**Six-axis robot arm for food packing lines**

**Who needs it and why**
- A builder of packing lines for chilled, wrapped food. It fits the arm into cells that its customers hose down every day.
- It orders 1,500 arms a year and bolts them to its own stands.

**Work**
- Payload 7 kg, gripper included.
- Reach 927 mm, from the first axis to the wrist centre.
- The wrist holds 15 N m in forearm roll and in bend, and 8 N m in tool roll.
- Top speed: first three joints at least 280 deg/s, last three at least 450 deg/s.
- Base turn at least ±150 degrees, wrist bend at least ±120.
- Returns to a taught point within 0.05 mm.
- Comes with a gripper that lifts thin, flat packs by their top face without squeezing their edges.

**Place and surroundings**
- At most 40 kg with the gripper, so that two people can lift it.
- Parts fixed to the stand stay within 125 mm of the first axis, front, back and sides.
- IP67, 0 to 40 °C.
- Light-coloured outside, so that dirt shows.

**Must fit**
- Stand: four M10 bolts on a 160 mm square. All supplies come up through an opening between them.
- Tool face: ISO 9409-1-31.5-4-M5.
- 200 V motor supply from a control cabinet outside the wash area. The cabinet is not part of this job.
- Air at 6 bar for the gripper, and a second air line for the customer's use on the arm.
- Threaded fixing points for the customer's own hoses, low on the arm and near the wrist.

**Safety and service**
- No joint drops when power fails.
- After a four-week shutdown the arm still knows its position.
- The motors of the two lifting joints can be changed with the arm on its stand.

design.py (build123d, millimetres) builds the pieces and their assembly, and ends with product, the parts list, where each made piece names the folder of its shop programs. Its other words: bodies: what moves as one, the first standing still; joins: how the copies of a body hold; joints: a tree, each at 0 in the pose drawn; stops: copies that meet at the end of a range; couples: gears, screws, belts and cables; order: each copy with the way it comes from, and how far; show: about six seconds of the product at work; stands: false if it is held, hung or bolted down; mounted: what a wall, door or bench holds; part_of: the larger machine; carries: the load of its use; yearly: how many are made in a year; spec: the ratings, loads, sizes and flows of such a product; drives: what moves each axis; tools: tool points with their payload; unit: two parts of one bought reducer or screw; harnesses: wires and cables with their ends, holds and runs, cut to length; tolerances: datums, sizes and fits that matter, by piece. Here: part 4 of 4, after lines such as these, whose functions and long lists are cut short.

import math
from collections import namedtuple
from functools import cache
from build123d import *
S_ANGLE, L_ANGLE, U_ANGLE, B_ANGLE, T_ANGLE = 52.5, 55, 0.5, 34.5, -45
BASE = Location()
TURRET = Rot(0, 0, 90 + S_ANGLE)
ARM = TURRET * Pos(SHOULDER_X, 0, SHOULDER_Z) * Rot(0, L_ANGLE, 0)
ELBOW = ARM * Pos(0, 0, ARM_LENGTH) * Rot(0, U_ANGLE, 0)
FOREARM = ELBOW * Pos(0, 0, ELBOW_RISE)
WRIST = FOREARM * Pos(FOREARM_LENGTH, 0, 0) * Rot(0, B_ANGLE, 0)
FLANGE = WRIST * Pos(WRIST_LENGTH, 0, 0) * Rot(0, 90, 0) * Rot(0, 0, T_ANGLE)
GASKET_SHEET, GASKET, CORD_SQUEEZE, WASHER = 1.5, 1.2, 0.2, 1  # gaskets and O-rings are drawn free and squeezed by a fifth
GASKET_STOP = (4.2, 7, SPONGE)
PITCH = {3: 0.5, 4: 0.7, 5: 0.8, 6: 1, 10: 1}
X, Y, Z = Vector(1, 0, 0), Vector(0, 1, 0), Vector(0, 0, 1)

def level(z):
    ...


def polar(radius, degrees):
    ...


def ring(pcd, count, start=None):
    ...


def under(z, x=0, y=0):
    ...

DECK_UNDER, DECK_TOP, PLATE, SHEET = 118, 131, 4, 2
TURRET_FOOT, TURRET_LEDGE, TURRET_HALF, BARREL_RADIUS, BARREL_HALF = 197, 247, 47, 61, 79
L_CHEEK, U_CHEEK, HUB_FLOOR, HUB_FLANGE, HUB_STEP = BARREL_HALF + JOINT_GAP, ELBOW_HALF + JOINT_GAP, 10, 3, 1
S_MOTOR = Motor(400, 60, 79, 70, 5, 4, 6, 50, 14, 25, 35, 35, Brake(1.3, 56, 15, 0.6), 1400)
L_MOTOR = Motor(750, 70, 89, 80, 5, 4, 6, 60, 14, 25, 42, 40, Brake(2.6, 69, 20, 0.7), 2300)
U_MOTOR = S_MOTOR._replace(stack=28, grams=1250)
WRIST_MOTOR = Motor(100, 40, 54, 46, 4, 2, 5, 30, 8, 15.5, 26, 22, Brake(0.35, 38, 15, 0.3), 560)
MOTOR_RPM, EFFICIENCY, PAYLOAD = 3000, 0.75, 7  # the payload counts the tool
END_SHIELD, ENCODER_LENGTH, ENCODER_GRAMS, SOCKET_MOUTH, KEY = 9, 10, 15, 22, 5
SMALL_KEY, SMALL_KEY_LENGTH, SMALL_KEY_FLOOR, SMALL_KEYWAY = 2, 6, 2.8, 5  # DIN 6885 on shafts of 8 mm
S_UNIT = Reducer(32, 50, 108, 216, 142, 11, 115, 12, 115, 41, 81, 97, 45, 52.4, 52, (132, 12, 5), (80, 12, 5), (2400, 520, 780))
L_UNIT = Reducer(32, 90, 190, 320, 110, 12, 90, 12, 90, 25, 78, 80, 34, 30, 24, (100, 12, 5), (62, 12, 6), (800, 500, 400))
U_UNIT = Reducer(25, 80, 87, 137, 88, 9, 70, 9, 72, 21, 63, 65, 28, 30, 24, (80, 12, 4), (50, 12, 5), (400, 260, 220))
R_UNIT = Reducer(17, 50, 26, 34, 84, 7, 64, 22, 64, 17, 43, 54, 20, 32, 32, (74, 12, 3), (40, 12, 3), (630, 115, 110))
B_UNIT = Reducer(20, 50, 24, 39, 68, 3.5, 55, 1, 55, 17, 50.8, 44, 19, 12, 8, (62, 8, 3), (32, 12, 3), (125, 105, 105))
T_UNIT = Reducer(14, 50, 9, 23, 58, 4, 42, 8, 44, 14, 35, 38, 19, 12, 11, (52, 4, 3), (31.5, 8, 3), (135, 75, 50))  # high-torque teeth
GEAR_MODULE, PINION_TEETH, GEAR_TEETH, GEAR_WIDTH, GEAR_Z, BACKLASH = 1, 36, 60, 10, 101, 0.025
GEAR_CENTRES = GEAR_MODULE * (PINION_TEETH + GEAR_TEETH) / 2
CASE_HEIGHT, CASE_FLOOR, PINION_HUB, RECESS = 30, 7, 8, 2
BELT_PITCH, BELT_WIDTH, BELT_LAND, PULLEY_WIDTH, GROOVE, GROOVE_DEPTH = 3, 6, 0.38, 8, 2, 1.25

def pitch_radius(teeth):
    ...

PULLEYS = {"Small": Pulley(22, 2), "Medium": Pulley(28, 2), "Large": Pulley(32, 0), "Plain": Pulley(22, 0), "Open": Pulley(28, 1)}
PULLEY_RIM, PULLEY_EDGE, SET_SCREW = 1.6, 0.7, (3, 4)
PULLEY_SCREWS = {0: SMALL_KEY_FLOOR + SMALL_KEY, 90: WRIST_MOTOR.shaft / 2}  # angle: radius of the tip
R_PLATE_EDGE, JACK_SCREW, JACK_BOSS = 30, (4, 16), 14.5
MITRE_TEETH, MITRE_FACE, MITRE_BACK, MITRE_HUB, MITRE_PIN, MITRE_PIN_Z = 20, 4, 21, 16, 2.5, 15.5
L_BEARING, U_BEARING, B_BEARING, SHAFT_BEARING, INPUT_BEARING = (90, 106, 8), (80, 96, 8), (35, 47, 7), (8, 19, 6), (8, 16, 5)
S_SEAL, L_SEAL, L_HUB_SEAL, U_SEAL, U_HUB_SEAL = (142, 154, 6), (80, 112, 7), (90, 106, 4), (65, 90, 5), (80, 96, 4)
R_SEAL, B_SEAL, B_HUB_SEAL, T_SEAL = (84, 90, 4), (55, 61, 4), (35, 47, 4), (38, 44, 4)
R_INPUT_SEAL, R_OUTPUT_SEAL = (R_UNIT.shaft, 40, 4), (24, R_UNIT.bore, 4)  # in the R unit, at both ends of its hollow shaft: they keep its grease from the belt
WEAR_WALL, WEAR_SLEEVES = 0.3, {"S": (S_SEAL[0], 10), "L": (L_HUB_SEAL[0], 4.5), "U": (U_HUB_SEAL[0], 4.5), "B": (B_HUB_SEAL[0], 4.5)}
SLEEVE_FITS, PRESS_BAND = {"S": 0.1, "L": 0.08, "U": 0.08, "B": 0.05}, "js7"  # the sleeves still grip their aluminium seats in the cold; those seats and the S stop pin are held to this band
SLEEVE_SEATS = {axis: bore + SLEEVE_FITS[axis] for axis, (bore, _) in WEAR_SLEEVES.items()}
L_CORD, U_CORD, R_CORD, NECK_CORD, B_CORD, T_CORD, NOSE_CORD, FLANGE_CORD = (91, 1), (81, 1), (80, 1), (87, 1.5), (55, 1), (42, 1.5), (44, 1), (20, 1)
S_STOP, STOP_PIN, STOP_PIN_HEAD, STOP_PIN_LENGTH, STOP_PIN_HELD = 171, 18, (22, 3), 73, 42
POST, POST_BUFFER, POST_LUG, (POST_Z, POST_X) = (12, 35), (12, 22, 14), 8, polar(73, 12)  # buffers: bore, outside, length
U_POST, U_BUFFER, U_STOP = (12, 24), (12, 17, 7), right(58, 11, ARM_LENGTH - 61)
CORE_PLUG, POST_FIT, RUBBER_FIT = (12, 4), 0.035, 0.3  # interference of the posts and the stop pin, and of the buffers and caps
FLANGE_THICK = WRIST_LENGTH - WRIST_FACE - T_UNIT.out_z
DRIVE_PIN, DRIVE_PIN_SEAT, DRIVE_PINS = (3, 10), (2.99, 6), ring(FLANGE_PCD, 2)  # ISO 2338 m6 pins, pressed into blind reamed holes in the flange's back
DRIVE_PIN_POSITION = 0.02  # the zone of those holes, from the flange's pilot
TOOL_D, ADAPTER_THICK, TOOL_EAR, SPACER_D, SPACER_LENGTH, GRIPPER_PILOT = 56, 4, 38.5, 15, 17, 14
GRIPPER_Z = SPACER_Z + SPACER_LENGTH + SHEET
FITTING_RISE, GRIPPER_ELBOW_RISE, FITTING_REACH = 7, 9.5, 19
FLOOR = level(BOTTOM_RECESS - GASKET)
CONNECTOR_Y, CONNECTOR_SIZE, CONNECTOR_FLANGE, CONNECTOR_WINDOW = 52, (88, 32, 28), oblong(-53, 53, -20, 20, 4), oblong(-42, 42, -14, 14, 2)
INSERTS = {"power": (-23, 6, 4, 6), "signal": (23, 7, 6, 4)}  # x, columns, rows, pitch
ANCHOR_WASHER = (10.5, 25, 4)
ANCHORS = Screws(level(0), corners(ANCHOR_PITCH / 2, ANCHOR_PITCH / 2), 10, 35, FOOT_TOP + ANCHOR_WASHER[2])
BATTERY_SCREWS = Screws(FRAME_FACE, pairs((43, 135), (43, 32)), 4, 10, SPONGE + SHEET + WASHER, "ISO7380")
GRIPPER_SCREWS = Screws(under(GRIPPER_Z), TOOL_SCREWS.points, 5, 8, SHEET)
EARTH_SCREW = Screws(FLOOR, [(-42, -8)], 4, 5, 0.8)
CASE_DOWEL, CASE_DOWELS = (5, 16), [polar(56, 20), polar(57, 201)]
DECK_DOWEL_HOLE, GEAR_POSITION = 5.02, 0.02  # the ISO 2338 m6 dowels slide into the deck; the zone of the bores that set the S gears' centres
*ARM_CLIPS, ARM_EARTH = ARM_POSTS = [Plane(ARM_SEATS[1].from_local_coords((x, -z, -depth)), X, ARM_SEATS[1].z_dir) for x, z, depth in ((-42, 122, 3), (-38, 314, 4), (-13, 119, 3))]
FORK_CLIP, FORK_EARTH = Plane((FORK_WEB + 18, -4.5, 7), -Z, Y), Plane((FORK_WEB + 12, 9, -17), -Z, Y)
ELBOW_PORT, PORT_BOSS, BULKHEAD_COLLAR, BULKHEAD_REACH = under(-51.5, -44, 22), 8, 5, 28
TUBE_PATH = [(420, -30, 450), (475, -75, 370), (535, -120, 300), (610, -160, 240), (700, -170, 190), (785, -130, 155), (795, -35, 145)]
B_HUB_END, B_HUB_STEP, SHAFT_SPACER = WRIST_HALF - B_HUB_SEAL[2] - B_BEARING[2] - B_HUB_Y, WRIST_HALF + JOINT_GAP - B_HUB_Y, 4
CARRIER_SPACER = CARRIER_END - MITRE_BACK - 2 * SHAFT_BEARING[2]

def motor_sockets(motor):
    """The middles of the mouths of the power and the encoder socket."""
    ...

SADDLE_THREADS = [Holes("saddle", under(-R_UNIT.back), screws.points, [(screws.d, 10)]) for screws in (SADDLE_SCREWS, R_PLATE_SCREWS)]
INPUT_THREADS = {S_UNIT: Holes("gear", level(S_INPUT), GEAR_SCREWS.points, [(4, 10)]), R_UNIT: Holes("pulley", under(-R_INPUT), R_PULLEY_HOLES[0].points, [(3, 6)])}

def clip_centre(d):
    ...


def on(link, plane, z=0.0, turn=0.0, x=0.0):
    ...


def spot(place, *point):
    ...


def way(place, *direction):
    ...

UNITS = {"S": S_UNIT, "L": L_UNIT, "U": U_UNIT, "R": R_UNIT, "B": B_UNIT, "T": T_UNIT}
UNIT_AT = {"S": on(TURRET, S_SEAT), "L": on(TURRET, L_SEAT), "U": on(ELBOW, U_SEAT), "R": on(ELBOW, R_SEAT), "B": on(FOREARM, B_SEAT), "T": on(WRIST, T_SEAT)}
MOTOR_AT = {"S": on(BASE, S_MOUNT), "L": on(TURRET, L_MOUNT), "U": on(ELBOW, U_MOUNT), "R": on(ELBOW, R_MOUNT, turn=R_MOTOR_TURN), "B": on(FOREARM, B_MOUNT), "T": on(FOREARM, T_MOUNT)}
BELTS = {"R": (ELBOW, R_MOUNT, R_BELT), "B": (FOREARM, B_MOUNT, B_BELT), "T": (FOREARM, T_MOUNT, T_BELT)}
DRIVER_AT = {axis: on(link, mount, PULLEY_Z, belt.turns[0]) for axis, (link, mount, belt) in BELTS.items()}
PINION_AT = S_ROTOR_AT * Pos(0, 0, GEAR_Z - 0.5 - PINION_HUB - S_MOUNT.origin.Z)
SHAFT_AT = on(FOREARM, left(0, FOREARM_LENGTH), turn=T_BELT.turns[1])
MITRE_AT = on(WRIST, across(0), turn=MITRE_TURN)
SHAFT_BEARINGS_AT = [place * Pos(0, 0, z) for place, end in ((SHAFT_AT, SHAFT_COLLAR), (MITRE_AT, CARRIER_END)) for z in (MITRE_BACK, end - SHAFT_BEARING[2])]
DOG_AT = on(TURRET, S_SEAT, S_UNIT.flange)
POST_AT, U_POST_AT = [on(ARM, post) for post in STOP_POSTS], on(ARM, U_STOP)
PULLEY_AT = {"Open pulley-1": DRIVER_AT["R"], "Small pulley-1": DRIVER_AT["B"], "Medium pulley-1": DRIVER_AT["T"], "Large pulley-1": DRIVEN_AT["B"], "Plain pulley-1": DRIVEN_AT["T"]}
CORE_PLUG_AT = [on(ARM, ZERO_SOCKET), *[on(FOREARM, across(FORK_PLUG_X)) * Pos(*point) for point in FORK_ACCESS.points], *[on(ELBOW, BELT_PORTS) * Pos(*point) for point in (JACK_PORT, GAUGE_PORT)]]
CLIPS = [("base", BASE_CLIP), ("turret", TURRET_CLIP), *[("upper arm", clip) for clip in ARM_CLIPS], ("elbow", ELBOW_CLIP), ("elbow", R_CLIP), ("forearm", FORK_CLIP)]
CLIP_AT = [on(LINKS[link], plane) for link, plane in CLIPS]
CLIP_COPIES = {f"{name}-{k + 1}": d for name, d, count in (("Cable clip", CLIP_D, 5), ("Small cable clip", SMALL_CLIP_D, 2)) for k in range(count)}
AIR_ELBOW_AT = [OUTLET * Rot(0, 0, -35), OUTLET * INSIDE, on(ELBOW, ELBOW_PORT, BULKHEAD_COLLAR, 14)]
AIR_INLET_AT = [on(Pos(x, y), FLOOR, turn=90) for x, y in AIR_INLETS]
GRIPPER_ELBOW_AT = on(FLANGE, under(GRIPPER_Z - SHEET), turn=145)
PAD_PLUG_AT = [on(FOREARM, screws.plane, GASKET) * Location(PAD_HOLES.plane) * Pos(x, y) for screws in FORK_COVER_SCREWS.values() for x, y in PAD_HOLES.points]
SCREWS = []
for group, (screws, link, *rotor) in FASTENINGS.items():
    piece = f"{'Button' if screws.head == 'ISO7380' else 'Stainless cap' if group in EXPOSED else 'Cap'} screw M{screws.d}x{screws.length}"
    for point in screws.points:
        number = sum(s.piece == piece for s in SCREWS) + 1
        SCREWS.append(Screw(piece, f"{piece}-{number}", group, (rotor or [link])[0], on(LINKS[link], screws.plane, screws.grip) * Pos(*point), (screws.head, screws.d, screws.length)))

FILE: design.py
# ---------------------------------------------------------------- the product
WHITE, CAST, BAR, STAINLESS = "#f4f4f2 paint", "aluminium A356", "aluminium 6061-T6", "stainless steel 304"
MADE = [
    (CAST, WHITE, ["Base", "Turret", "Turret cover", "Upper arm", "Left arm cover", "Right arm cover", "Elbow housing", "Elbow cover", "Neck tube", "Forearm", "Forearm cover", "Wrist housing"]),
    (CAST, "aluminium", ["Gear case"]),
    (BAR, WHITE, ["Neck cup", "Nose"]),
    (BAR, "aluminium", ["L hub", "U hub", "B hub", "R pulley", "T carrier", "R saddle", "Wrist motor plate", "R motor plate"]),
    ("brass C360", "brass", ["Tool adapter"]),
    ("alloy steel 42CrMo4", "blackened steel", ["S pinion", "S gear", "Bevel shaft", "L cap", "U cap", "S dog"]),
    ("structural steel S355", "blackened steel", ["S stop pin"]),
    ("stainless steel 303", "stainless steel", ["Tool flange"]),
    ("acetal (POM)", "white plastic", ["S cable tube", "R cable tube"]),
    (STAINLESS, "brushed stainless steel", ["Bottom plate", "Cable bracket", "Tool plate"]),
    (STAINLESS, WHITE, ["Base frame", "Battery plate"]),
    ("rubber FKM", "grey rubber", ["Frame gasket", "Connector gasket", "Bottom gasket", "Turret gasket", "Arm gasket", "Elbow gasket", "Forearm gasket"]),
    ("foam", "grey rubber", ["Battery gasket"]),  # closed-cell EPDM sponge
    ("FR4", "green", ["Battery board"]),
]


def threads(d, plane, points, depth, male=False, pitch=None):
    return [{"male": male, "d": d, "pitch": pitch or PITCH[d], "from": spot(Location(plane), x, y, 0), "to": spot(Location(plane), x, y, -depth)} for x, y in points]


def bought(name, material, finish, grams, *tapped_holes):
    return {"bought": name, "material": material, "finish": finish, "grams": round(grams, 1), **({"threads": sum(tapped_holes, [])} if tapped_holes else {})}


CENTRE = [(0, 0)]
PIECES = {name: {"folder": name.lower().replace(" ", "_"), "material": material, "finish": finish} for material, finish, names in MADE for name in names}
PIECES |= {s.piece: {"bought": "{} M{}x{}".format(*s.size), "finish": "blackened steel" if s.piece.startswith("Cap") else "stainless steel"} for s in SCREWS}
for name, motor in (("S", S_MOTOR), ("L", L_MOTOR), ("U", U_MOTOR), ("Wrist", WRIST_MOTOR)):
    sold = f"AC servo motor 200 V {motor.watts} W at {MOTOR_RPM} rpm, 7000 rpm at most, {motor.square} mm flange, with shaft seal, key, 24 V spring brake of {motor.brake.torque} N m and {motor.brake.amps} A, and absolute encoder" + ", pilot h6" * (motor is S_MOTOR)
    brake_grams = motor.brake.d ** 2 * motor.brake.length / 208
    PIECES[f"{name} motor stator"] = bought(sold, "steel", "black paint", 0.79 * motor.grams - brake_grams - ENCODER_GRAMS)
    PIECES[f"{name} motor brake"] = bought(sold, "steel", "dark grey paint", brake_grams)
    PIECES[f"{name} motor encoder"] = bought(sold, "PBT-GF30", "black plastic", ENCODER_GRAMS)
    PIECES[f"{name} motor rotor"] = bought(sold, "steel", "steel", 0.21 * motor.grams, *[threads(5, level(motor.reach), CENTRE, 12)] * (motor is not WRIST_MOTOR))
for name, unit in UNITS.items():
    sold = f"strain wave reducer with crossed roller bearing, {'hollow' if unit in INPUT_THREADS else 'flat shaft-input' if unit is B_UNIT else 'compact'} unit {unit.size}, {unit.ratio} to 1, {unit.torque} N m mean, {unit.peak} N m peak" + ", output ring and input hub h6" * (unit is S_UNIT)
    inputs = [threads(h.steps[0][0], h.plane, h.points, h.steps[0][1]) for u, h in INPUT_THREADS.items() if u is unit]
    PIECES[f"{name} reducer case"] = bought(sold, "alloy steel", "blackened steel", unit.grams[0], *[threads(h.steps[0][0], h.plane, h.points, h.steps[0][1]) for h in SADDLE_THREADS if unit is R_UNIT])
    PIECES[f"{name} flexspline"] = bought(sold, "alloy steel", "steel", unit.grams[1], threads(unit.out_ring[2], level(unit.out_z), ring(*unit.out_ring[:2]), 2 * unit.out_ring[2] + 1.5))
    PIECES[f"{name} wave generator"] = bought(sold, "alloy steel", "steel", unit.grams[2], *inputs)
PIECES["T reducer case"]["finish"] = "nickel"
PIECES |= {f"Input bearing {part}": bought(PIECES["B reducer case"]["bought"], "bearing steel", "steel", 2) for part in ("outer", "inner")}  # two 688-2RS, which come in the B unit
for name, sold, grams in (("L", "thin section bearing {} x {} x {}, radial".format(*L_BEARING), 125), ("U", "thin section bearing {} x {} x {}, radial".format(*U_BEARING), 110), ("B", "ball bearing 6807-2RS, 35 x 47 x 7", 29), ("Shaft", "ball bearing 698-2RS, 8 x 19 x 6, contact seals", 7)):
    PIECES |= {f"{name} bearing {part}": bought(sold, "bearing steel", "steel", share * grams) for part, share in (("outer", 0.6), ("inner", 0.4))}
SEALS = {"S seal": (S_SEAL, "Base-1"), "L seal": (L_SEAL, "Turret-1"), "L hub seal": (L_HUB_SEAL, "Turret-1"), "U seal": (U_SEAL, "Elbow housing-1"), "U hub seal": (U_HUB_SEAL, "Elbow housing-1"),
         "R seal": (R_SEAL, "Neck cup-1"), "R input seal": (R_INPUT_SEAL, "R reducer case-1"), "R output seal": (R_OUTPUT_SEAL, "R flexspline-1"),
         "B seal": (B_SEAL, "Wrist housing-1"), "B hub seal": (B_HUB_SEAL, "Wrist housing-1"), "T seal": (T_SEAL, "Nose-1")}
PIECES |= {name: bought("slim rotary shaft seal {} x {} x {}, FKM, moulded to order".format(*size), "rubber FKM", "black rubber", size[1] * size[2] / 30) for name, (size, _) in SEALS.items()}
PIECES |= {f"{name} O-ring": {"bought": "ORING {}x{}".format(*cord)} for name, cord in (("L", L_CORD), ("U", U_CORD), ("R", R_CORD), ("Neck", NECK_CORD), ("B", B_CORD), ("T", T_CORD), ("Nose", NOSE_CORD), ("Flange", FLANGE_CORD))}
PIECES |= {f"Sealing washer M{d}": bought(f"bonded seal M{d}, {d + 0.1} x {d + 3} x {WASHER}, stainless ring with an FKM lip", STAINLESS, "stainless steel", 0.2) for d in (3, 4)}
for name, (teeth, flanges) in PULLEYS.items():
    sold = f"timing pulley HTD 3M, {teeth} teeth, {BELT_WIDTH} mm belt, bore 8 with keyway and two set screw threads, {('no flanges', 'one flange', 'two flanges')[flanges]}"
    mouths = [Plane((*polar(pitch_radius(teeth) - 1.5, angle), PULLEY_WIDTH / 2), z_dir=(*polar(1, angle), 0)) for angle in PULLEY_SCREWS]
    PIECES[f"{name} pulley"] = bought(sold, "aluminium", "aluminium", teeth ** 2 / 73, *[threads(SET_SCREW[0], mouth, CENTRE, pitch_radius(teeth) - 5.2) for mouth in mouths])
PIECES |= {f"{axis} wear sleeve": bought(f"shaft wear sleeve {bore} x {length}, wall {WEAR_WALL}, hard stainless, plunge ground", "stainless steel 420", "stainless steel", bore * length / 135) for axis, (bore, length) in WEAR_SLEEVES.items()}
PIECES |= {name: bought("polyurethane buffer sleeve for a pin of {}, {} x {}, 95 Shore A".format(*size), "TPU", "black rubber", grams) for name, size, grams in (("Post buffer", POST_BUFFER, 4.5), ("U post buffer", U_BUFFER, 1))}
PIECES |= {f"{axis} belt": bought(f"timing belt round-tooth 3 mm, {BELT_WIDTH} wide, endless, {belt.teeth * BELT_PITCH} long, {belt.teeth} teeth", "rubber", "black rubber", belt.teeth / 25) | {"flexible": True} for axis, (_, _, belt) in BELTS.items()}
PIECES |= {
    "Anchor bolt": bought("hexagon anchor bolt M10", "stainless steel 304", "stainless steel", 22, threads(ANCHORS.d, level(0), CENTRE, ANCHORS.grip, True, 1.5)) | {"hosted": True},  # drawn down to the face of the stand
    "Anchor washer": bought("heavy washer DIN 7349, {} x {} x {}".format(*ANCHOR_WASHER), STAINLESS, "stainless steel", 13),
    "Board nut": {"bought": "ISO4032 M3"},
    "Clip nut": {"bought": "ISO4032 M4"},
    "Pad plug": {"bought": "ISO4026 M4x4", "finish": "dark stainless steel"},
    "Grease plug": bought("taper screw plug DIN906 M10x1, steel, hexagon socket 5", "steel", "zinc steel", 4, threads(10, level(0), CENTRE, 8, True)),
    "Set screw": {"bought": "ISO4026 M{}x{}".format(*SET_SCREW)},
    "Jack screw": {"bought": "ISO4026 M{}x{}".format(*JACK_SCREW)},
    "Spring pin": bought(f"spring pin ISO 8752 {MITRE_PIN} x {MITRE_HUB}", "spring steel", "blackened steel", 0.4),  # drawn as fitted and without its slit
    "Shaft key": bought(f"parallel key DIN 6885 A {SMALL_KEY} x {SMALL_KEY} x {SMALL_KEY_LENGTH}", "steel C45", "steel", 0.2),
    "Pinion set screw": {"bought": "ISO4026 M4x5"},
    "Tool dowel": {"bought": "ISO2338 5x12"},
    "Drive pin": {"bought": "ISO2338 {}x{}".format(*DRIVE_PIN)},
    "Case dowel": {"bought": "ISO2338 {}x{}".format(*CASE_DOWEL)},
    "Case plug": {"bought": "ISO4026 M6x6"},
    **{name: bought(f"hardened dowel pin ISO 8734 {d} m6 x {length}, stainless", "stainless steel 420", "stainless steel", 0.88 * length) for name, (d, length) in (("Stop post", POST), ("U stop post", U_POST))},
    "Sealing cap": bought("bore sealing cap {} x {}, white FKM on a steel cup".format(*CORE_PLUG), "rubber FKM", "white rubber", 0.8),
    "Gasket stop": bought("spacer ring {} x {} x {}".format(*GASKET_STOP), STAINLESS, "stainless steel", 0.3),
    **{name: bought(f"outer ring spacer 17 x 18.9 x {length}", "steel", "steel", 0.42 * length) for name, length in (("Bearing spacer", SHAFT_SPACER), ("Carrier spacer", CARRIER_SPACER))},
    "Board spacer": bought("spacer sleeve 3.2 x 6 x 5", "brass", "nickel", 1),
    "Tool spacer": bought("round standoff 15 x 17 with a brass M5 insert right through", "PA6-GF30", "#cfc9bc plastic", 6, threads(5, level(SPACER_LENGTH), CENTRE, SPACER_LENGTH)),
    "Mitre gear": bought("Zerol mitre bevel gear, module 1, 20 teeth, hardened and ground, bore 8, hub cross-drilled", "steel", "blackened steel", 17),  # teeth drawn straight
    **{copy.split("-")[0]: bought(f"P-clip {d} mm, rubber lined", "steel", "zinc steel", 2 + d / 3) for copy, d in CLIP_COPIES.items()},
    "Base connector": bought("bulkhead connector with jack screw, IP67, two crimp inserts in screened chambers: 24 poles 500 V 16 A, 42 poles 250 V 10 A", "aluminium", "grey paint", 170, threads(5, under(0), CENTRE, 10)),
    "Air inlet": bought("bulkhead push-in elbow M10 x 1 for 4 mm tube, M5 port outside, sealing ring under its collar", "brass", "nickel", 12, threads(10, level(0), CENTRE, 5, True)),
    "Air bulkhead": bought("bulkhead push-in fitting M10 x 1 for 4 mm tube, M5 port outside, sealing ring under its collar", "brass", "nickel", 16, threads(10, level(0), CENTRE, PORT_BOSS, True), threads(5, level(BULKHEAD_COLLAR), CENTRE, BULKHEAD_COLLAR)),
    "Relief valve": bought("housing relief valve M10 x 1, bore 6, opens outward at 0.1 bar, sealing ring under its collar", "brass", "nickel", 18, threads(10, level(0), CENTRE, 5, True)),
    "Gripper elbow": bought("push-in elbow M10 x 1 for 4 mm tube", "brass", "nickel", 12, threads(10, level(0), CENTRE, 5, True)),
    "Air elbow": bought("push-in elbow M5 for 4 mm tube", "PBT-GF30", "white plastic", 4, threads(5, level(0), CENTRE, 3.5, True)),
    "Blanking plug": bought("blanking plug for 4 mm push-in fitting", "PP", "#e8402c plastic", 0.6),
    "Gripper": bought("Bernoulli gripper, size 60, 6 bar", "aluminium", "aluminium", 120, threads(10, under(-SHEET), CENTRE, 8), threads(5, under(0), GRIPPER_SCREWS.points, 8)),
}


def first(*names):
    return [f"{name}-1" for name in names]


def both(*names):
    return [f"{name}-{k}" for name in names for k in (1, 2)]


def each(name, places):
    return [f"{name}-{k + 1}" for k in range(len(places))]


def motor_part(axis, part):
    return f"Wrist motor {part}-{'RBT'.index(axis) + 1}" if axis in BELTS else f"{axis} motor {part}-1"


def motor_case(axis):
    return [motor_part(axis, part) for part in ("stator", "brake", "encoder")]


def whole_motor(axis):
    return [*motor_case(axis), motor_part(axis, "rotor")]


def whole_unit(axis):
    return first(f"{axis} reducer case", f"{axis} flexspline", f"{axis} wave generator")


def rings(name, number=1):
    return [f"{name} bearing {part}-{number}" for part in ("outer", "inner")]


def set_screws(pulley):
    return [f"Set screw-{2 * list(PULLEY_AT).index(pulley) + k}" for k in (1, 2)]


DRIVERS = dict(zip(BELTS, PULLEY_AT))
PAD_PLUGS, POSTS, BUFFERS = each("Pad plug", PAD_PLUG_AT), [*both("Stop post"), "U stop post-1"], [*both("Post buffer"), "U post buffer-1"]
FORK_CAPS, BELT_CAPS = each("Sealing cap", CORE_PLUG_AT)[1:-2], each("Sealing cap", CORE_PLUG_AT)[-2:]
BODIES = {
    "base": ["Base-1"],
    "turret": [*first("Turret", "Turret gasket", "Turret cover", "S reducer case", "L reducer case", "L bearing outer", "L seal", "L hub seal", "S wear sleeve", "S dog"), *motor_case("L"), "Cable clip-2"],
    "upper arm": [*first("Upper arm", "L hub", "U hub", "L cap", "U cap", "L O-ring", "U O-ring", "Left arm cover", "Right arm cover", "L flexspline", "U flexspline", "L bearing inner", "U bearing inner"), *both("Grease plug", "Arm gasket"), "Cable clip-3", "Cable clip-4",
                  *first("L wear sleeve", "U wear sleeve", "Sealing cap"), *POSTS, *BUFFERS],
    "elbow": [*first("Elbow housing", "Elbow gasket", "Elbow cover", "U reducer case", "R reducer case", "U bearing outer", "U seal", "U hub seal", "R motor plate", "R belt", "R O-ring", "Blanking plug", "R saddle"), *each("Air elbow", AIR_ELBOW_AT),
              *motor_case("U"), *motor_case("R"), "Cable clip-5", *first("Small cable clip", "Air bulkhead", "Jack screw", "R input seal"), *BELT_CAPS],
    "forearm": [*first("Forearm", "Neck cup", "Neck tube", "R cable tube", "R flexspline", "R seal", "R output seal", "B reducer case", "B hub", "Bearing spacer", "B bearing inner", "B belt", "T belt", "B wear sleeve", "Input bearing outer"), "Small cable clip-2",
                *both("Forearm gasket", "Forearm cover", "Wrist motor plate", "Shaft bearing outer", "Neck O-ring", "B O-ring"), *PAD_PLUGS, *FORK_CAPS, *motor_case("B"), *motor_case("T")],
    "wrist": [*first("Wrist housing", "Nose", "B flexspline", "T reducer case", "B bearing outer", "T carrier", "Carrier spacer", "B seal", "B hub seal", "T seal", "T O-ring", "Nose O-ring"),
              "Sealing washer M4-5", "Sealing washer M4-6", "Shaft bearing outer-3", "Shaft bearing outer-4", "Input bearing outer-2"],
    "flange": [*first("Tool flange", "T flexspline", "Tool dowel", "Flange O-ring", "Tool adapter", "Gripper", "Gripper elbow"), *both("Tool plate", "Tool spacer", "Drive pin")],
    "S rotor": first("S motor rotor", "S pinion", "Pinion set screw"),
    "S input": first("S wave generator", "S gear"),
    "L rotor": first("L motor rotor", "L wave generator"),
    "U rotor": first("U motor rotor", "U wave generator"),
    **{f"{axis} rotor": [motor_part(axis, "rotor"), pulley, *set_screws(pulley)] for axis, pulley in DRIVERS.items()},
    "R input": first("R wave generator", "R pulley"),
    "B input": ["B wave generator-1", "Large pulley-1", *set_screws("Large pulley-1"), *both("Input bearing inner")],
    "T shaft": ["Bevel shaft-1", "Plain pulley-1", "Mitre gear-1", "Shaft key-1", "Spring pin-1", *set_screws("Plain pulley-1"), *both("Shaft bearing inner")],
    "T input": ["T wave generator-1", "Mitre gear-2", "Spring pin-2", "Shaft bearing inner-3", "Shaft bearing inner-4"],
}
for screw in SCREWS:
    BODIES[screw.body].append(screw.copy)


def hinge(name, parent, child, place, axis=(0, 0, 1), low=None, high=None, pose=0):
    return {"name": name, "type": "hinge", "on": parent, "moves": child, "at": spot(place, 0, 0, 0), "axis": way(place, *axis), **({"range": [low - pose, high - pose]} if high else {})}


MOTORS = dict(zip(UNITS, (S_MOTOR, L_MOTOR, U_MOTOR, *[WRIST_MOTOR] * 3)))
RATIOS = {"S": (S_UNIT.ratio + 1) * GEAR_TEETH / PINION_TEETH, "L": L_UNIT.ratio, "U": U_UNIT.ratio, **{axis: UNITS[axis].ratio * belt.driven / belt.driver for axis, (_, _, belt) in BELTS.items()}}


def drive(axis, speed):
    """The motor's torque through its gearing, three times that at peak, or the reducer's limit where that is lower."""
    torque = MOTORS[axis].watts / (MOTOR_RPM * math.tau / 60) * RATIOS[axis] * EFFICIENCY
    return {"joint": axis, "by": [motor_part(axis, "stator"), motor_part(axis, "rotor")], "rated": min(int(torque), UNITS[axis].torque), "peak": min(int(3 * torque), UNITS[axis].peak), "speed": speed, "brake": True}


def put(copies, place=None, travel=40, direction=(0, 0, 1)):
    """A step of the order; a negative travel comes from the other side."""
    step = {"put": [copies] if isinstance(copies, str) else copies}
    return step if place is None else step | {"from": way(place, *(v * travel for v in direction)), "travel": abs(travel)}


def steer(copy, link, *moves):
    """A step of the order whose way out is several moves in a link's frame."""
    return {"put": [copy], "path": [spot(Rot(*link.orientation), *move) for move in moves]}


def tighten(group):
    screws = [s for s in SCREWS if s.group == group]
    return put([s.copy for s in screws], screws[0].place, screws[0].size[2] + 2)


def bench(name, *steps):
    return {"group": name, "steps": list(steps)}


def covered(gasket_copy, cover, group, *small_parts):
    place = next(s.place for s in SCREWS if s.group == group)
    return [put(gasket_copy, place), put(cover, place, 70), *[put(copies, place) for copies in small_parts], tighten(group)]


def keyed(pulley):
    place = PULLEY_AT[pulley]
    return [put(pulley, place, 15), *[put(screw, place * Rot(0, 0, angle), 20, X) for screw, angle in zip(set_screws(pulley), PULLEY_SCREWS)]]


def belt_motor(axis, plate_copy):
    return bench(f"{axis} motor", put(plate_copy), put(whole_motor(axis), DRIVER_AT[axis], -30), tighten(f"{axis} motor"), *keyed(DRIVERS[axis]))


def clipped(number):
    return [put(list(CLIP_COPIES)[number - 1], CLIP_AT[number - 1], 50), tighten(f"clip {number}")]


def coaxial_unit(axis):
    place = UNIT_AT[axis]
    return [put(whole_unit(axis), place, 70), tighten(f"{axis} case"), put(f"{axis} seal-1", place, 20), put(rings(axis), place, -30), put(f"{axis} hub seal-1", place, -20)]


def pinned(axis, number):
    """The link is bolted to its reducer; the motor goes in through the cheek and the bearing, as it does in service, and its shaft's screw through the grease port."""
    place = UNIT_AT[axis]
    hub = bench(f"{axis} hub", put(f"{axis} hub-1"), put(f"{axis} wear sleeve-1", place, 25))
    return [put(f"{axis} cap-1", place), tighten(f"{axis} output"), put(whole_motor(axis), place, -160), tighten(f"{axis} motor") | {"travel": 130}, tighten(f"{axis} wave") | {"travel": 60},
            put(f"{axis} O-ring-1", place, -40), hub, put(f"@{axis} hub", place, -50), tighten(f"{axis} hub"), put(f"Grease plug-{number}", place, 15)]


ORDER = [
    put("Base-1"), put("S stop pin-1", BASE, -160), put("S seal-1", BASE),
    bench("turret", put("Turret-1"), put("S wear sleeve-1", BASE, -30), put(whole_unit("S"), BASE, -40), tighten("S case"), put("S dog-1", DOG_AT), tighten("dog"), *coaxial_unit("L")),
    put("@turret", BASE, 110), tighten("S output"), put("S gear-1", BASE, -130), tighten("S gear"),
    bench("S motor", put(whole_motor("S")), put("S pinion-1", BASE), put("Pinion set screw-1", PINION_AT, -40, X)),
    bench("S drive", put("Gear case-1"), put(both("Case dowel"), BASE, 20), put(both("Case plug"), BASE, -20, Y), put("S cable tube-1", BASE), put("@S motor", BASE, -40), tighten("S motor")),
    put("@S drive", BASE, -210), tighten("gear case"),
    bench("upper arm", put("Upper arm-1"), put("Sealing cap-1", CORE_PLUG_AT[0], 20), *[step for post, buffer, place in zip(POSTS, BUFFERS, POST_AT) for step in (put(buffer, ARM, -30), put(post, place))],
          put(POSTS[2], U_POST_AT), put(BUFFERS[2], U_POST_AT, -15)),
    put("@upper arm", ARM, 160), *pinned("L", 1),
    bench("R reducer", put(whole_unit("R")), put("R output seal-1", UNIT_AT["R"], 15), put("R input seal-1", UNIT_AT["R"], -15),
          put("R pulley-1", UNIT_AT["R"], -20), tighten("R pulley"), put("R saddle-1", UNIT_AT["R"], -20), tighten("saddle")),
    belt_motor("R", "R motor plate-1"),
    bench("elbow", put("Elbow housing-1"), put("Air bulkhead-1", AIR_ELBOW_AT[2]), put("Air elbow-3", AIR_ELBOW_AT[2], 20),
          put("R O-ring-1", UNIT_AT["R"]), put("@R reducer", UNIT_AT["R"], 60), tighten("R case"), steer("R belt-1", ELBOW, (-7.5, 0, 0), (0, 3, 0), (-4, 0, 0), (0, 10, 0), (-31, 0, 0), (0, 0, -55), (0, 90, 0)),
          steer("@R motor", ELBOW, (-14, 0, 0), (0, 0, -2.5), (-48, 0, 0), (-10, 3, -3.5), (-80, 0, 0)), tighten("R plate"), put("Jack screw-1", ELBOW, -30, Y), put(BELT_CAPS, ELBOW, -20, Y), *coaxial_unit("U")),
    put("@elbow", ARM, 130), *pinned("U", 2),
    bench("neck cup", put("Neck cup-1"), put("R seal-1", FOREARM, -20, X), put("R cable tube-1", FOREARM, -40, X)),
    bench("neck tube", put("Neck tube-1"), put("Neck O-ring-1", FOREARM, -20, X), put("Neck O-ring-2", FOREARM, 20, X)),
    put("@neck cup", FOREARM, 70, X), put("@neck tube", FOREARM, 20, X), tighten("R output"), put("Forearm-1", FOREARM, 20, X),
    tighten("neck") | {"travel": 200}, put(FORK_CAPS, FOREARM, 20, X),
    bench("wrist", put("Wrist housing-1"), put("B seal-1", WRIST, -20, Y), put("Sealing washer M4-5", WRIST, -20), tighten("grease"), put("Sealing washer M4-6", WRIST, 20), tighten("drain")),
    put("@wrist", WRIST, 100, X), put("B O-ring-1", WRIST, -40, Y), put(whole_unit("B") + rings("Input", 1) + rings("Input", 2), WRIST, -40, Y), tighten("B case"), tighten("B output"), put(rings("B"), WRIST, 40, Y), put("B hub seal-1", WRIST, 30, Y),
    bench("B hub", put("B hub-1"), put("B wear sleeve-1", SHAFT_AT, -20), *[put(copies, SHAFT_AT, -30) for copies in (rings("Shaft", 2), "Bearing spacer-1")], put("Bevel shaft-1", SHAFT_AT), put(rings("Shaft", 1), SHAFT_AT, -30), put("Mitre gear-1", SHAFT_AT, -20), put("Spring pin-1", SHAFT_AT, 30, X),
          put("Shaft key-1", SHAFT_AT, 10, X), *keyed("Plain pulley-1")),
    put("B O-ring-2", WRIST, 40, Y), put("@B hub", WRIST, 40, Y), tighten("B hub"),
    bench("T carrier", put("T carrier-1"), *[put(copies, MITRE_AT, 30) for copies in (rings("Shaft", 3), "Carrier spacer-1", rings("Shaft", 4))]),
    bench("T unit", put(whole_unit("T")), put("@T carrier", MITRE_AT, -40), put("Mitre gear-2", MITRE_AT, -20), put("Spring pin-2", MITRE_AT, 20, X)),
    bench("flange", put("Tool flange-1"), put(both("Drive pin"), FLANGE, -15), put("Tool dowel-1", FLANGE), put("Flange O-ring-1", FLANGE, -20)),
    put("T O-ring-1", FLANGE), put("@T unit", WRIST, 60, X), put("Nose O-ring-1", FLANGE), put("Nose-1", FLANGE), tighten("nose"), put("T seal-1", FLANGE), put("@flange", FLANGE), tighten("flange"),
    belt_motor("T", "Wrist motor plate-2"), put("@T motor", MOTOR_AT["T"], 80), tighten("T plate"), {"put": ["T belt-1"], "in_place": "wound"},
    *keyed("Large pulley-1"), belt_motor("B", "Wrist motor plate-1"), put("@B motor", MOTOR_AT["B"], 80), tighten("B plate"), {"put": ["B belt-1"], "in_place": "wound"},
    *[step for number in range(2, len(CLIPS) + 1) for step in clipped(number)], tighten("upper arm earth"), tighten("forearm earth"),
    bench("bottom", put("Bottom plate-1"), put("Connector gasket-1", BASE), put("Base connector-1", BASE), tighten("connector"), put([*both("Air inlet"), "Relief valve-1"], BASE), put("Cable bracket-1", BASE), tighten("bracket"), *clipped(1), put("Clip nut-1", CLIP_AT[0], -20), tighten("earth")),
    *covered("Bottom gasket-1", "@bottom", "bottom"), *covered("Frame gasket-1", "Base frame-1", "frame"),
    bench("battery", put("Battery plate-1"), put(both("Sealing washer M3"), BASE, -20, Y), tighten("board"), put(both("Board spacer"), BASE, 20, Y), put("Battery board-1", BASE, 20, Y), put(both("Board nut"), BASE, 30, Y)),
    put(each("Gasket stop", BATTERY_SCREWS.points), BASE, -20, Y), *covered("Battery gasket-1", "@battery", "battery plate", each("Sealing washer M4", BATTERY_SCREWS.points)), *covered("Turret gasket-1", "Turret cover-1", "turret cover"),
    *covered("Arm gasket-1", "Left arm cover-1", "left arm cover"), *covered("Arm gasket-2", "Right arm cover-1", "right arm cover"),
    bench("elbow cover", put("Elbow cover-1"), put("Air elbow-1", AIR_ELBOW_AT[0]), put("Air elbow-2", AIR_ELBOW_AT[1]), put("Blanking plug-1", AIR_ELBOW_AT[0], 20, X)),
    *covered("Elbow gasket-1", "@elbow cover", "elbow cover"),
    *covered("Forearm gasket-1", "Forearm cover-1", "left forearm cover", PAD_PLUGS[:4]), *covered("Forearm gasket-2", "Forearm cover-2", "right forearm cover", PAD_PLUGS[4:]),
    bench("tool", put("Tool plate-1"), put(both("Tool spacer"), FLANGE), tighten("spacers")),
    *[put(copy, FLANGE) for copy in ("Tool adapter-1", "@tool")], tighten("tool"),
    bench("gripper", put("Gripper-1"), put("Tool plate-2", FLANGE, -20), tighten("gripper"), put("Gripper elbow-1", FLANGE, -20)),
    put("@gripper", FLANGE), tighten("carrier"),
    *[steer(f"Anchor {piece}-{k + 1}", BASE, (0, 0, 40), (x / 2, y / 2, 0)) for k, (x, y) in enumerate(ANCHORS.points) for piece in ("washer", "bolt")],
]

# ---------------------------------------------------------------- wiring
# The controller stands in a cabinet of its own, with the amplifiers, the brake relays, the fuses and the stop circuit that cuts both.
# Motors: 200 V three-phase from one amplifier each; S and U 2.5 A, L 4.4 A, wrist 0.9 A, at most 9 A within the reducers' limits; U, V, W and PE from the power insert.
# Brakes: 24 V from the brake relays through the signal insert, 0.3 to 0.7 A for a moment to lift, and 10 V and 0.3 A at most to stay lifted; they shut when the current stops.
# Encoders: 5 V, 0.6 A in all, from the signal insert through the battery board, whose 3.6 V cell keeps the turn counts;
# each has a twisted pair of its own, whose screen joins the encoder's frame (pin 6) to a screen pole of the signal insert.
# Earth: base, upper arm and forearm have lugs of their own; turret and elbow are earthed through the bare flanges of the L and U motors.
# Air: 6 bar from valves in the cell, through two lines; one feeds the gripper, the other ends at a plugged outlet on the elbow. A leak inside the arm blows off through the relief valve in the bottom plate.
# The wires are of robot flex grade. Over S they hang unbraided and greased between two clips on the axis, so that each takes the twist by itself;
# the hoses pass beside the lower clip and wind half a turn round the base. Over L, U and R the wires lie loose and greased in a braid.
PHASES = {"S": ("AWG22", 2.5), "L": ("AWG20", 4.4), "U": ("AWG22", 2.5), "R": ("AWG26", 0.9), "B": ("AWG26", 0.9), "T": ("AWG26", 0.9)}
BOARD_PORTS = {"J2": "S", "J3": "LU", "J4": "RBT"}
CONTACTS = Pos(0, CONNECTOR_Y - CONNECTOR_SIZE[1] / 2, FLOOR.origin.Z + GASKET + (PLATE + CONNECTOR_SIZE[2]) / 2)
EARTH = Pos(*EARTH_SCREW.points[0], FLOOR.origin.Z)


def insert_end(name, count):
    x, columns, rows, pitch = INSERTS[name]
    pins = {str(k + 1): spot(CONTACTS, x + pitch * (k // rows - (columns - 1) / 2), 0, pitch * (k % rows - (rows - 1) / 2)) for k in range(count)}
    return {"on": "Base connector-1", "by": "ferrule", "at": spot(CONTACTS, x, 0, 0), "out": way(BASE, *-Y), "row": way(BASE, *X), "pins": pins}


def hose_end(copy, place, rise=FITTING_RISE):
    return {"on": copy, "by": "fitting", "at": spot(place, FITTING_REACH, 0, rise), "out": way(place, *X)}


def breakout(link, at, along):
    return {"at": spot(link, *at), "along": way(link, *along)}


def via(link, *points):
    return [spot(link, *point) for point in points]


def lug(copy, place, direction):
    return {"on": copy, "by": "ring M4", "at": spot(place, 0, 0, 0), "out": way(place, *direction), "row": way(place, *Z)}


def motor_ends(axes):
    return {f"{axis} {name}": {"on": motor_part(axis, "stator"), "by": housing, "at": spot(MOTOR_AT[axis], *mouth), "out": way(MOTOR_AT[axis], *-Z), "row": way(MOTOR_AT[axis], *Y), "keyed": "by the length of its branch and a marker sleeve"}
            for axis in axes for name, housing, mouth in zip(("motor", "encoder"), ("Micro-Fit 2x3", "JST GH 6"), motor_sockets(MOTORS[axis]))}

def inline_ends(other, direction):
    """One side of the two plug pairs in the elbow, where the wrist's harness parts from the arm's."""
    return {name: {"by": housing, "body": "elbow", "mates": f"{other}.{name}", "at": spot(ELBOW, *at), "out": way(ELBOW, *direction), "row": way(ELBOW, *Z)} for name, (housing, at) in INLINE_PLUGS.items()}


def motor_wires(axis, starts, ends):
    size, amps = PHASES[axis]
    leads = [(f"{axis}_U", size, "red", amps), (f"{axis}_V", size, "white", amps), (f"{axis}_W", size, "blue", amps), ("PE", size, "green-yellow", 0), (f"{axis}_BRAKE", "AWG26", "yellow", 0.3), ("BRAKE_0V", "AWG26", "grey", 0.3)]
    return [[net, start, end, f"{gauge} {colour} PTFE flex", load] for start, end, (net, gauge, colour, load) in zip(starts, ends, leads)]


def supply_wires(starts, ends):
    return [[net, start, end, f"AWG28 {colour} PTFE flex", 0.1] for start, end, (net, colour) in zip(starts, ends, (("+5V", "red"), ("GND", "black"), ("BAT", "orange")))]


def data_cable(axis, start, start_pin, end, end_pin):
    cores = [[net, str(start_pin + k), str(end_pin + k), colour, 0.02] for k, (net, colour) in enumerate(((f"{axis}_DATA+", "blue"), (f"{axis}_DATA-", "white"), ("SCREEN", "grey")))]
    return {"kind": "2x0.05 screened twisted pair robot torsion cable with drain wire", "d": 2, "from": start, "to": end, "cores": cores}


def poles(end, start, count):
    return [f"{end}.{start + k}" for k in range(count)]


def bond(start, end):
    return ["PE", start, end, "AWG18 green-yellow PTFE flex"]


def braided(*run):
    return {"via": list(run), "cover": "braid"}


INLINE_PLUGS = {"wrist power": ("Micro-Fit 2x7", (-47, 2, 66)), "wrist signal": ("DF11 12", (-56, 2, 64))}
CLIP_HOLDS = {f"{name} clip": {"by": copy, "at": spot(place, *clip_centre(d)), "along": way(place, *Y), "after": copy} for name, place, (copy, d) in zip(("base", "turret", "lower", "upper", "elbow", "inner", "fork"), CLIP_AT, CLIP_COPIES.items())}

ARM_ENDS = {
    "power": insert_end("power", 27), "signal": insert_end("signal", 32), "earth": lug("Bottom plate-1", EARTH, Y), "arm earth": lug("Upper arm-1", on(ARM, ARM_EARTH), -Y),
    **{ref: {"board": "Battery board-1", "ref": ref} for ref in ("J1", *BOARD_PORTS)}, **motor_ends("SLUR"), **inline_ends("Wrist", Y),
    "air 1": hose_end("Air inlet-1", AIR_INLET_AT[0]), "air 2": hose_end("Air inlet-2", AIR_INLET_AT[1]), "spare air": hose_end("Air elbow-2", AIR_ELBOW_AT[1]),
    "tool air": {"on": "Air bulkhead-1", "by": "fitting", "at": spot(on(ELBOW, ELBOW_PORT), 0, 0, -BULKHEAD_REACH), "out": way(ELBOW, *Z)},
}
WRIST_ENDS = {**inline_ends("Arm", -Y), **motor_ends("T"), **{name: end | {"after": "B belt-1"} for name, end in motor_ends("B").items()}, "forearm earth": lug("Forearm-1", on(FOREARM, FORK_EARTH), -Y)}
ARM_WIRES = [["+5V>+5V_IN", "signal.31", "J1.1", "AWG24 red PTFE flex", 0.6], ["GND", "signal.32", "J1.2", "AWG24 black PTFE flex", 0.6], bond("power.25", "earth.1"), bond("power.26", "arm earth.1"), bond("power.27", "wrist power.13")]
ARM_CABLES = [{"kind": "PU hose 4x2.5", "d": 4, "from": start, "to": end} for start, end in (("air 1", "spare air"), ("air 2", "tool air"))]
WRIST_WIRES, WRIST_CABLES = [bond("wrist power.13", "forearm earth.1")], []
for k, axis in enumerate(MOTORS):
    port, served = next(item for item in BOARD_PORTS.items() if axis in item[1])
    plug, encoder_end, pin = poles(f"{axis} motor", 1, 6), f"{axis} encoder", 1
    if axis in "BT":
        pin = 6 * "BT".index(axis) + 1
        WRIST_WIRES += motor_wires(axis, poles("wrist power", pin, 6), plug) + supply_wires(poles("wrist signal", pin, 3), poles(encoder_end, 1, 3))
        WRIST_CABLES.append(data_cable(axis, "wrist signal", pin + 3, encoder_end, 4))
        plug, encoder_end = poles("wrist power", pin, 6), "wrist signal"
    ARM_WIRES += motor_wires(axis, poles("power", 4 * k + 1, 4) + poles("signal", 2 * k + 1, 2), plug) + supply_wires(poles(port, 3 * served.index(axis) + 1, 3), poles(encoder_end, pin, 3))
    ARM_CABLES.append(data_cable(axis, "signal", 3 * k + 13, encoder_end, pin + 3))

WRIST_HOLDS = {name: CLIP_HOLDS[name] for name in ("inner clip", "fork clip")} | {"T branch": breakout(FOREARM, (270, -14, -30), (1, -0.3, 0))}
ARM_HOLDS = {name: hold for name, hold in CLIP_HOLDS.items() if name not in WRIST_HOLDS} | {"S branch": breakout(BASE, (40, -40, 30), (0, -1, 0.4)), "board branch": breakout(BASE, (38, -78, 58), (-0.6, -0.6, 0.5))}
ARM_RUNS = [
    ["power", 58, *via(BASE, (-14, 18, 20), (-2, 4, 25)), "base clip"], ["signal", 58, *via(BASE, (14, 18, 20), (2, 4, 25)), "base clip"], ["power", 70, "earth"],
    *[[end, 400, *via(BASE, (54 * s, 52, 30), (20 * s, 70, z), (-25 * s, 58, z + 4), (-30 * s, 25, z + 8), (-8 * s, 4, 84), (-8 * s, 4, 190)), "turret clip"] for end, s, z in (("air 1", 1, 44), ("air 2", -1, 54))],
    ["base clip", 85, *via(BASE, (4, -1, 24), (18, -4, 17), (38, -16, 22)), "S branch", 55, *via(BASE, (42, -64, 42)), "board branch"],
    ["S branch", 34, "S motor"], ["S branch", 35, "S encoder"],
    ["board branch", 20, "J1"], ["board branch", 28, "J2"], ["board branch", 46, "J3"], ["board branch", 66, "J4"],
    ["base clip", 240, "turret clip"],
    ["turret clip", 90, *via(TURRET, (-12, 8, 305), (-14, 26, 328)), "L motor"], ["turret clip", 80, *via(TURRET, (-12, 6, 300), (-14, 22, 318)), "L encoder"],
    braided("turret clip", 265, *via(TURRET, (-6, 8, 302), (-7, 32, 320), (-3, 53, 328), (8, 68, 330), (28, 92, 330)), *via(ARM, (-8, 104, 35), (-22, 101, 85)), "lower clip"),
    braided("lower clip", 198, "upper clip"), ["lower clip", 60, *via(ARM, (-22, 95, 150)), "arm earth"],
    braided("upper clip", 343, *via(ARM, (-18, 86, 385), (-6, 82, 420)), *via(ELBOW, (-12, 66, -4), (-28, 44, -7), (-50, 33, -8), (-68, 29, 5)), "elbow clip"),
    ["elbow clip", 95, *via(ELBOW, (-62, 20, 46), (-46, 28, 36), (-36, 26, 12)), "U motor"], ["elbow clip", 105, *via(ELBOW, (-62, 18, 46), (-48, 24, 32), (-40, 22, 2)), "U encoder"],
    ["elbow clip", 110, *via(ELBOW, (-62, 12, 48), (-48, 10, 32), (-46, 18, 0)), "tool air"], ["elbow clip", 110, *via(ELBOW, (-73, 6, 40), (-70, -16, 44), (-69, -22, 58)), "spare air"],
    ["elbow clip", 100, *via(ELBOW, (-55, 28, 54), (-30, 28, 71)), "R motor"], ["elbow clip", 115, *via(ELBOW, (-55, 30, 58), (-30, 28, 80)), "R encoder"],
    ["elbow clip", 65, *via(ELBOW, (-60, 22, 50), (-50, 26, 62)), "wrist power"], ["elbow clip", 55, *via(ELBOW, (-68, 24, 44), (-60, 30, 57)), "wrist signal"],
]
WRIST_RUNS = [
    *[[plug, length, *via(ELBOW, (-45, -24, 65), (-42, -33, 55), (-45, -27, 46)), "inner clip"] for plug, length in zip(INLINE_PLUGS, (60, 85))],
    braided("inner clip", 285, *via(ELBOW, (-36, 0, 43)), *via(FOREARM, (0, 0, 0), (40, 0, 0), (100, 0, 0), (160, 0, 0)), "fork clip"),
    ["fork clip", 68, *via(FOREARM, (233, -4, -18), (248, -8, -30)), "T branch"], ["fork clip", 44, *via(FOREARM, (234, 2, -14), (234, 8, -22)), "forearm earth"],
    ["fork clip", 56, *via(FOREARM, (231, 8, -3), (231, 22, 1), (235, 15, 7)), "B motor"], ["fork clip", 125, *via(FOREARM, (230, 6, -18), (232, 18, -14)), "B encoder"],
    ["T branch", 50, *via(FOREARM, (286, -18, -16)), "T motor"], ["T branch", 68, *via(FOREARM, (286, -20, -8)), "T encoder"],
]
# Both harnesses are threaded, one plug after the other, while the clips, the earth screws and the bottom plate are still off, and before the B motor narrows the way to the T motor's sockets.
HARNESSES = [
    {"name": "Arm", "after": "T belt-1", "ends": ARM_ENDS, "holds": ARM_HOLDS, "runs": ARM_RUNS, "wires": ARM_WIRES, "cables": ARM_CABLES},
    {"name": "Wrist", "after": "T belt-1", "ends": WRIST_ENDS, "holds": WRIST_HOLDS, "runs": WRIST_RUNS, "wires": WRIST_WIRES, "cables": WRIST_CABLES},
    {"name": "Tool air", "ends": {"elbow": hose_end("Air elbow-3", AIR_ELBOW_AT[2]), "gripper": hose_end("Gripper elbow-1", GRIPPER_ELBOW_AT, GRIPPER_ELBOW_RISE)},
     "runs": [["elbow", 900, *via(TURRET, *TUBE_PATH), "gripper"]], "cables": [{"kind": "blue PU hose 4x2.5", "d": 4, "from": "elbow", "to": "gripper"}]},
]


def gear_bores(pilot, z):
    """A pilot bore of the S drive and the two dowel holes, which are finished in one set-up."""
    return {"features": [{"at": [round(x, 3), round(y, 3), z], "size": "H7", "position": GEAR_POSITION} for x, y in (pilot, *CASE_DOWELS)]}


def press_seat(d, z):
    return {"features": [{"at": [round(d / 2, 4), 0, z], "size": PRESS_BAND}]}


product = {
    "name": "Six-axis industrial robot arm, 7 kg, 927 mm reach",
    "yearly": 1500,
    "part_of": "robot cell",
    "stands": False,
    "mounted": ["Base-1"],
    "pieces": PIECES,
    "bodies": BODIES,
    "joins": [
        *[[f"{name}-1", housing, "press"] for name, (_, housing) in SEALS.items()],  # drawn without the oversize of their rubber coats
        *[[f"{axis} bearing outer-1", housing, "press"] for axis, housing in (("L", "Turret-1"), ("U", "Elbow housing-1"), ("B", "Wrist housing-1"))],
        *[[f"{axis} wear sleeve-1", "Turret-1" if axis == "S" else f"{axis} hub-1", "press"] for axis in WEAR_SLEEVES],
        # The inner rings of 8 mm are a light fit on their shafts, between a collar and a mitre gear
        *[[ring_copy, seat_copy, "press"] for numbers, seats in (((1, 2), ("B hub-1", "Bevel shaft-1")), ((3, 4), ("T carrier-1", "T wave generator-1"))) for number in numbers for ring_copy, seat_copy in zip(rings("Shaft", number), seats)],
        # The gear case's dowels are m6 in H7 holes, and are drawn without their oversize
        *[[pin, holder, "press"] for pins, holder in ((POSTS + ["Sealing cap-1"], "Upper arm-1"), (FORK_CAPS, "Forearm-1"), (BELT_CAPS, "Elbow housing-1"), (both("Case dowel"), "Gear case-1"), (both("Drive pin"), "Tool flange-1")) for pin in pins],
        *[[buffer, post, "press"] for buffer, post in zip(BUFFERS, POSTS)], ["S stop pin-1", "Base-1", "press"],
        *[[pin, holder, "press"] for pin, holder in zip(2 * both("Spring pin"), [*both("Mitre gear"), *first("Bevel shaft", "T wave generator")])],
        ["S cable tube-1", "Gear case-1", "snap"], ["R cable tube-1", "Neck cup-1", "snap"],
        ["Tool dowel-1", "Tool flange-1", "press"],  # an m6 pin in an H7 hole, a light drive fit, and shut in at both ends
        ["Blanking plug-1", "Air elbow-1", "press"],  # the fitting's collet grips it
    ],
    "joints": [
        # The ranges are the controller's limits; the stops of S, L and U meet 1 to 3 degrees beyond them
        hinge("S", "base", "turret", Pos(0, 0, DECK_TOP + 5), Z, -170, 170, S_ANGLE),
        hinge("L", "turret", "upper arm", ARM, Y, -65, 145, L_ANGLE),
        hinge("U", "upper arm", "elbow", ELBOW, -Y, -70, 190, -U_ANGLE),
        hinge("R", "elbow", "forearm", UNIT_AT["R"], Z, -190, 190),
        hinge("B", "forearm", "wrist", WRIST, -Y, -135, 135, -B_ANGLE),
        hinge("T", "wrist", "flange", FLANGE, Z, -360, 360, T_ANGLE),
        *[hinge(f"{axis} rotor", link, f"{axis} rotor", MOTOR_AT[axis]) for axis, link in zip(UNITS, ("base", "turret", "elbow", "elbow", "forearm", "forearm"))],
        hinge("S input", "base", "S input", UNIT_AT["S"], -Z), hinge("R input", "elbow", "R input", UNIT_AT["R"]), hinge("B input", "forearm", "B input", UNIT_AT["B"], -Z),
        # The T shaft's bearings sit in the forearm's B hub; its turn is counted from the wrist, so its belt also carries the turn of B
        hinge("T shaft", "wrist", "T shaft", SHAFT_BEARINGS_AT[0]), hinge("T input", "wrist", "T input", UNIT_AT["T"]),
    ],
    "couples": [
        *[{"follows": follower, "drive": axis, "ratio": ratio, "between": first(f"{axis} wave generator", f"{axis} {part}"), "unit": True} for axis, follower, ratio, part in (
            ("S", "S input", S_UNIT.ratio + 1, "reducer case"), ("L", "L rotor", L_UNIT.ratio, "flexspline"), ("U", "U rotor", U_UNIT.ratio, "reducer case"),
            ("R", "R input", -R_UNIT.ratio, "flexspline"), ("B", "B input", -B_UNIT.ratio, "flexspline"), ("T", "T input", -T_UNIT.ratio, "flexspline"))],
        {"follows": "S rotor", "drive": "S input", "ratio": -GEAR_TEETH / PINION_TEETH, "between": first("S pinion", "S gear")},
        {"follows": "T shaft", "drive": "T input", "ratio": -1, "between": both("Mitre gear")},
        *[{"follows": f"{axis} rotor", "drive": driven, "between": [DRIVERS[axis], pulley], "belt": f"{axis} belt-1"} for axis, driven, pulley in (("R", "R input", "R pulley-1"), ("B", "B input", "Large pulley-1"), ("T", "T shaft", "Plain pulley-1"))],
    ],
    "stops": [{"joint": axis, "at": angle - pose, "between": [striker, struck]} for axis, pose, struck, ends in (
        ("S", S_ANGLE, "S stop pin-1", ((-S_STOP, "S dog-1"), (S_STOP, "S dog-1"))), ("L", L_ANGLE, "Turret-1", ((-66, BUFFERS[0]), (146, BUFFERS[1]))),
        ("U", -U_ANGLE, "Elbow housing-1", ((-73, BUFFERS[2]), (193, BUFFERS[2])))) for angle, striker in ends],
    "drives": [drive("S", 375), drive("L", 315), drive("U", 410), drive("R", 550), drive("B", 550), drive("T", 1000) | {"with": "B"}],
    "tools": [{"on": "Tool flange-1", "at": spot(FLANGE, 0, 0, 0), "payload_kg": PAYLOAD}],
    "carries": [{"on": ["Tool flange-1"], "newtons": 10 * PAYLOAD}],
    "tolerances": {"Base": gear_bores((0, 0), DECK_TOP - 2), "Gear case": gear_bores((0, -GEAR_CENTRES), CASE_FLOOR / 2),
                   **{piece: press_seat(SLEEVE_SEATS[axis], shoulder - WEAR_SLEEVES[axis][1] / 2) for piece, axis, shoulder in (
                       ("Turret", "S", TURRET_FOOT), ("L hub", "L", -HUB_FLOOR), ("U hub", "U", -HUB_FLOOR), ("B hub", "B", B_HUB_STEP))},
                   "S stop pin": press_seat(STOP_PIN + POST_FIT, STOP_PIN_HELD / 2),
                   "Tool flange": {"features": [{"at": [round(x, 3), round(y, 3), DRIVE_PIN_SEAT[1] / 2 - FLANGE_THICK], "size": "H7", "position": DRIVE_PIN_POSITION} for x, y in DRIVE_PINS]}},
    "order": ORDER,
    "harnesses": HARNESSES,
    "show": [
        {"move": {"L": 12, "U": 8, "B": 4}, "seconds": 0.8},
        {"move": {"L": -50, "U": 5, "B": -55}, "seconds": 1.1},
        {"move": {"S": -175, "R": 45, "T": 90}, "seconds": 1.6},
        {"move": {"L": 0, "U": -12, "R": 0, "B": 12}, "seconds": 1.1},
        {"move": {"L": -35, "U": 15, "B": -50, "T": 0}, "seconds": 0.8},
        {"move": {"S": 0, "L": 0, "U": 0, "B": 0}, "seconds": 1.5},
    ],
    "spec": {"grams": 34500, "volts": 200, "ip": 67, "mates": [["Tool flange-1", "PCD 31.5"], ["Base-1", "holes 160"]],
             "flows": [{"of": "air", "bar": 6, "in": spot(AIR_INLET_AT[1], 0, 0, -4), "out": spot(FLANGE, 0, 0, GRIPPER_Z + 27), "bore": 2}]},
}
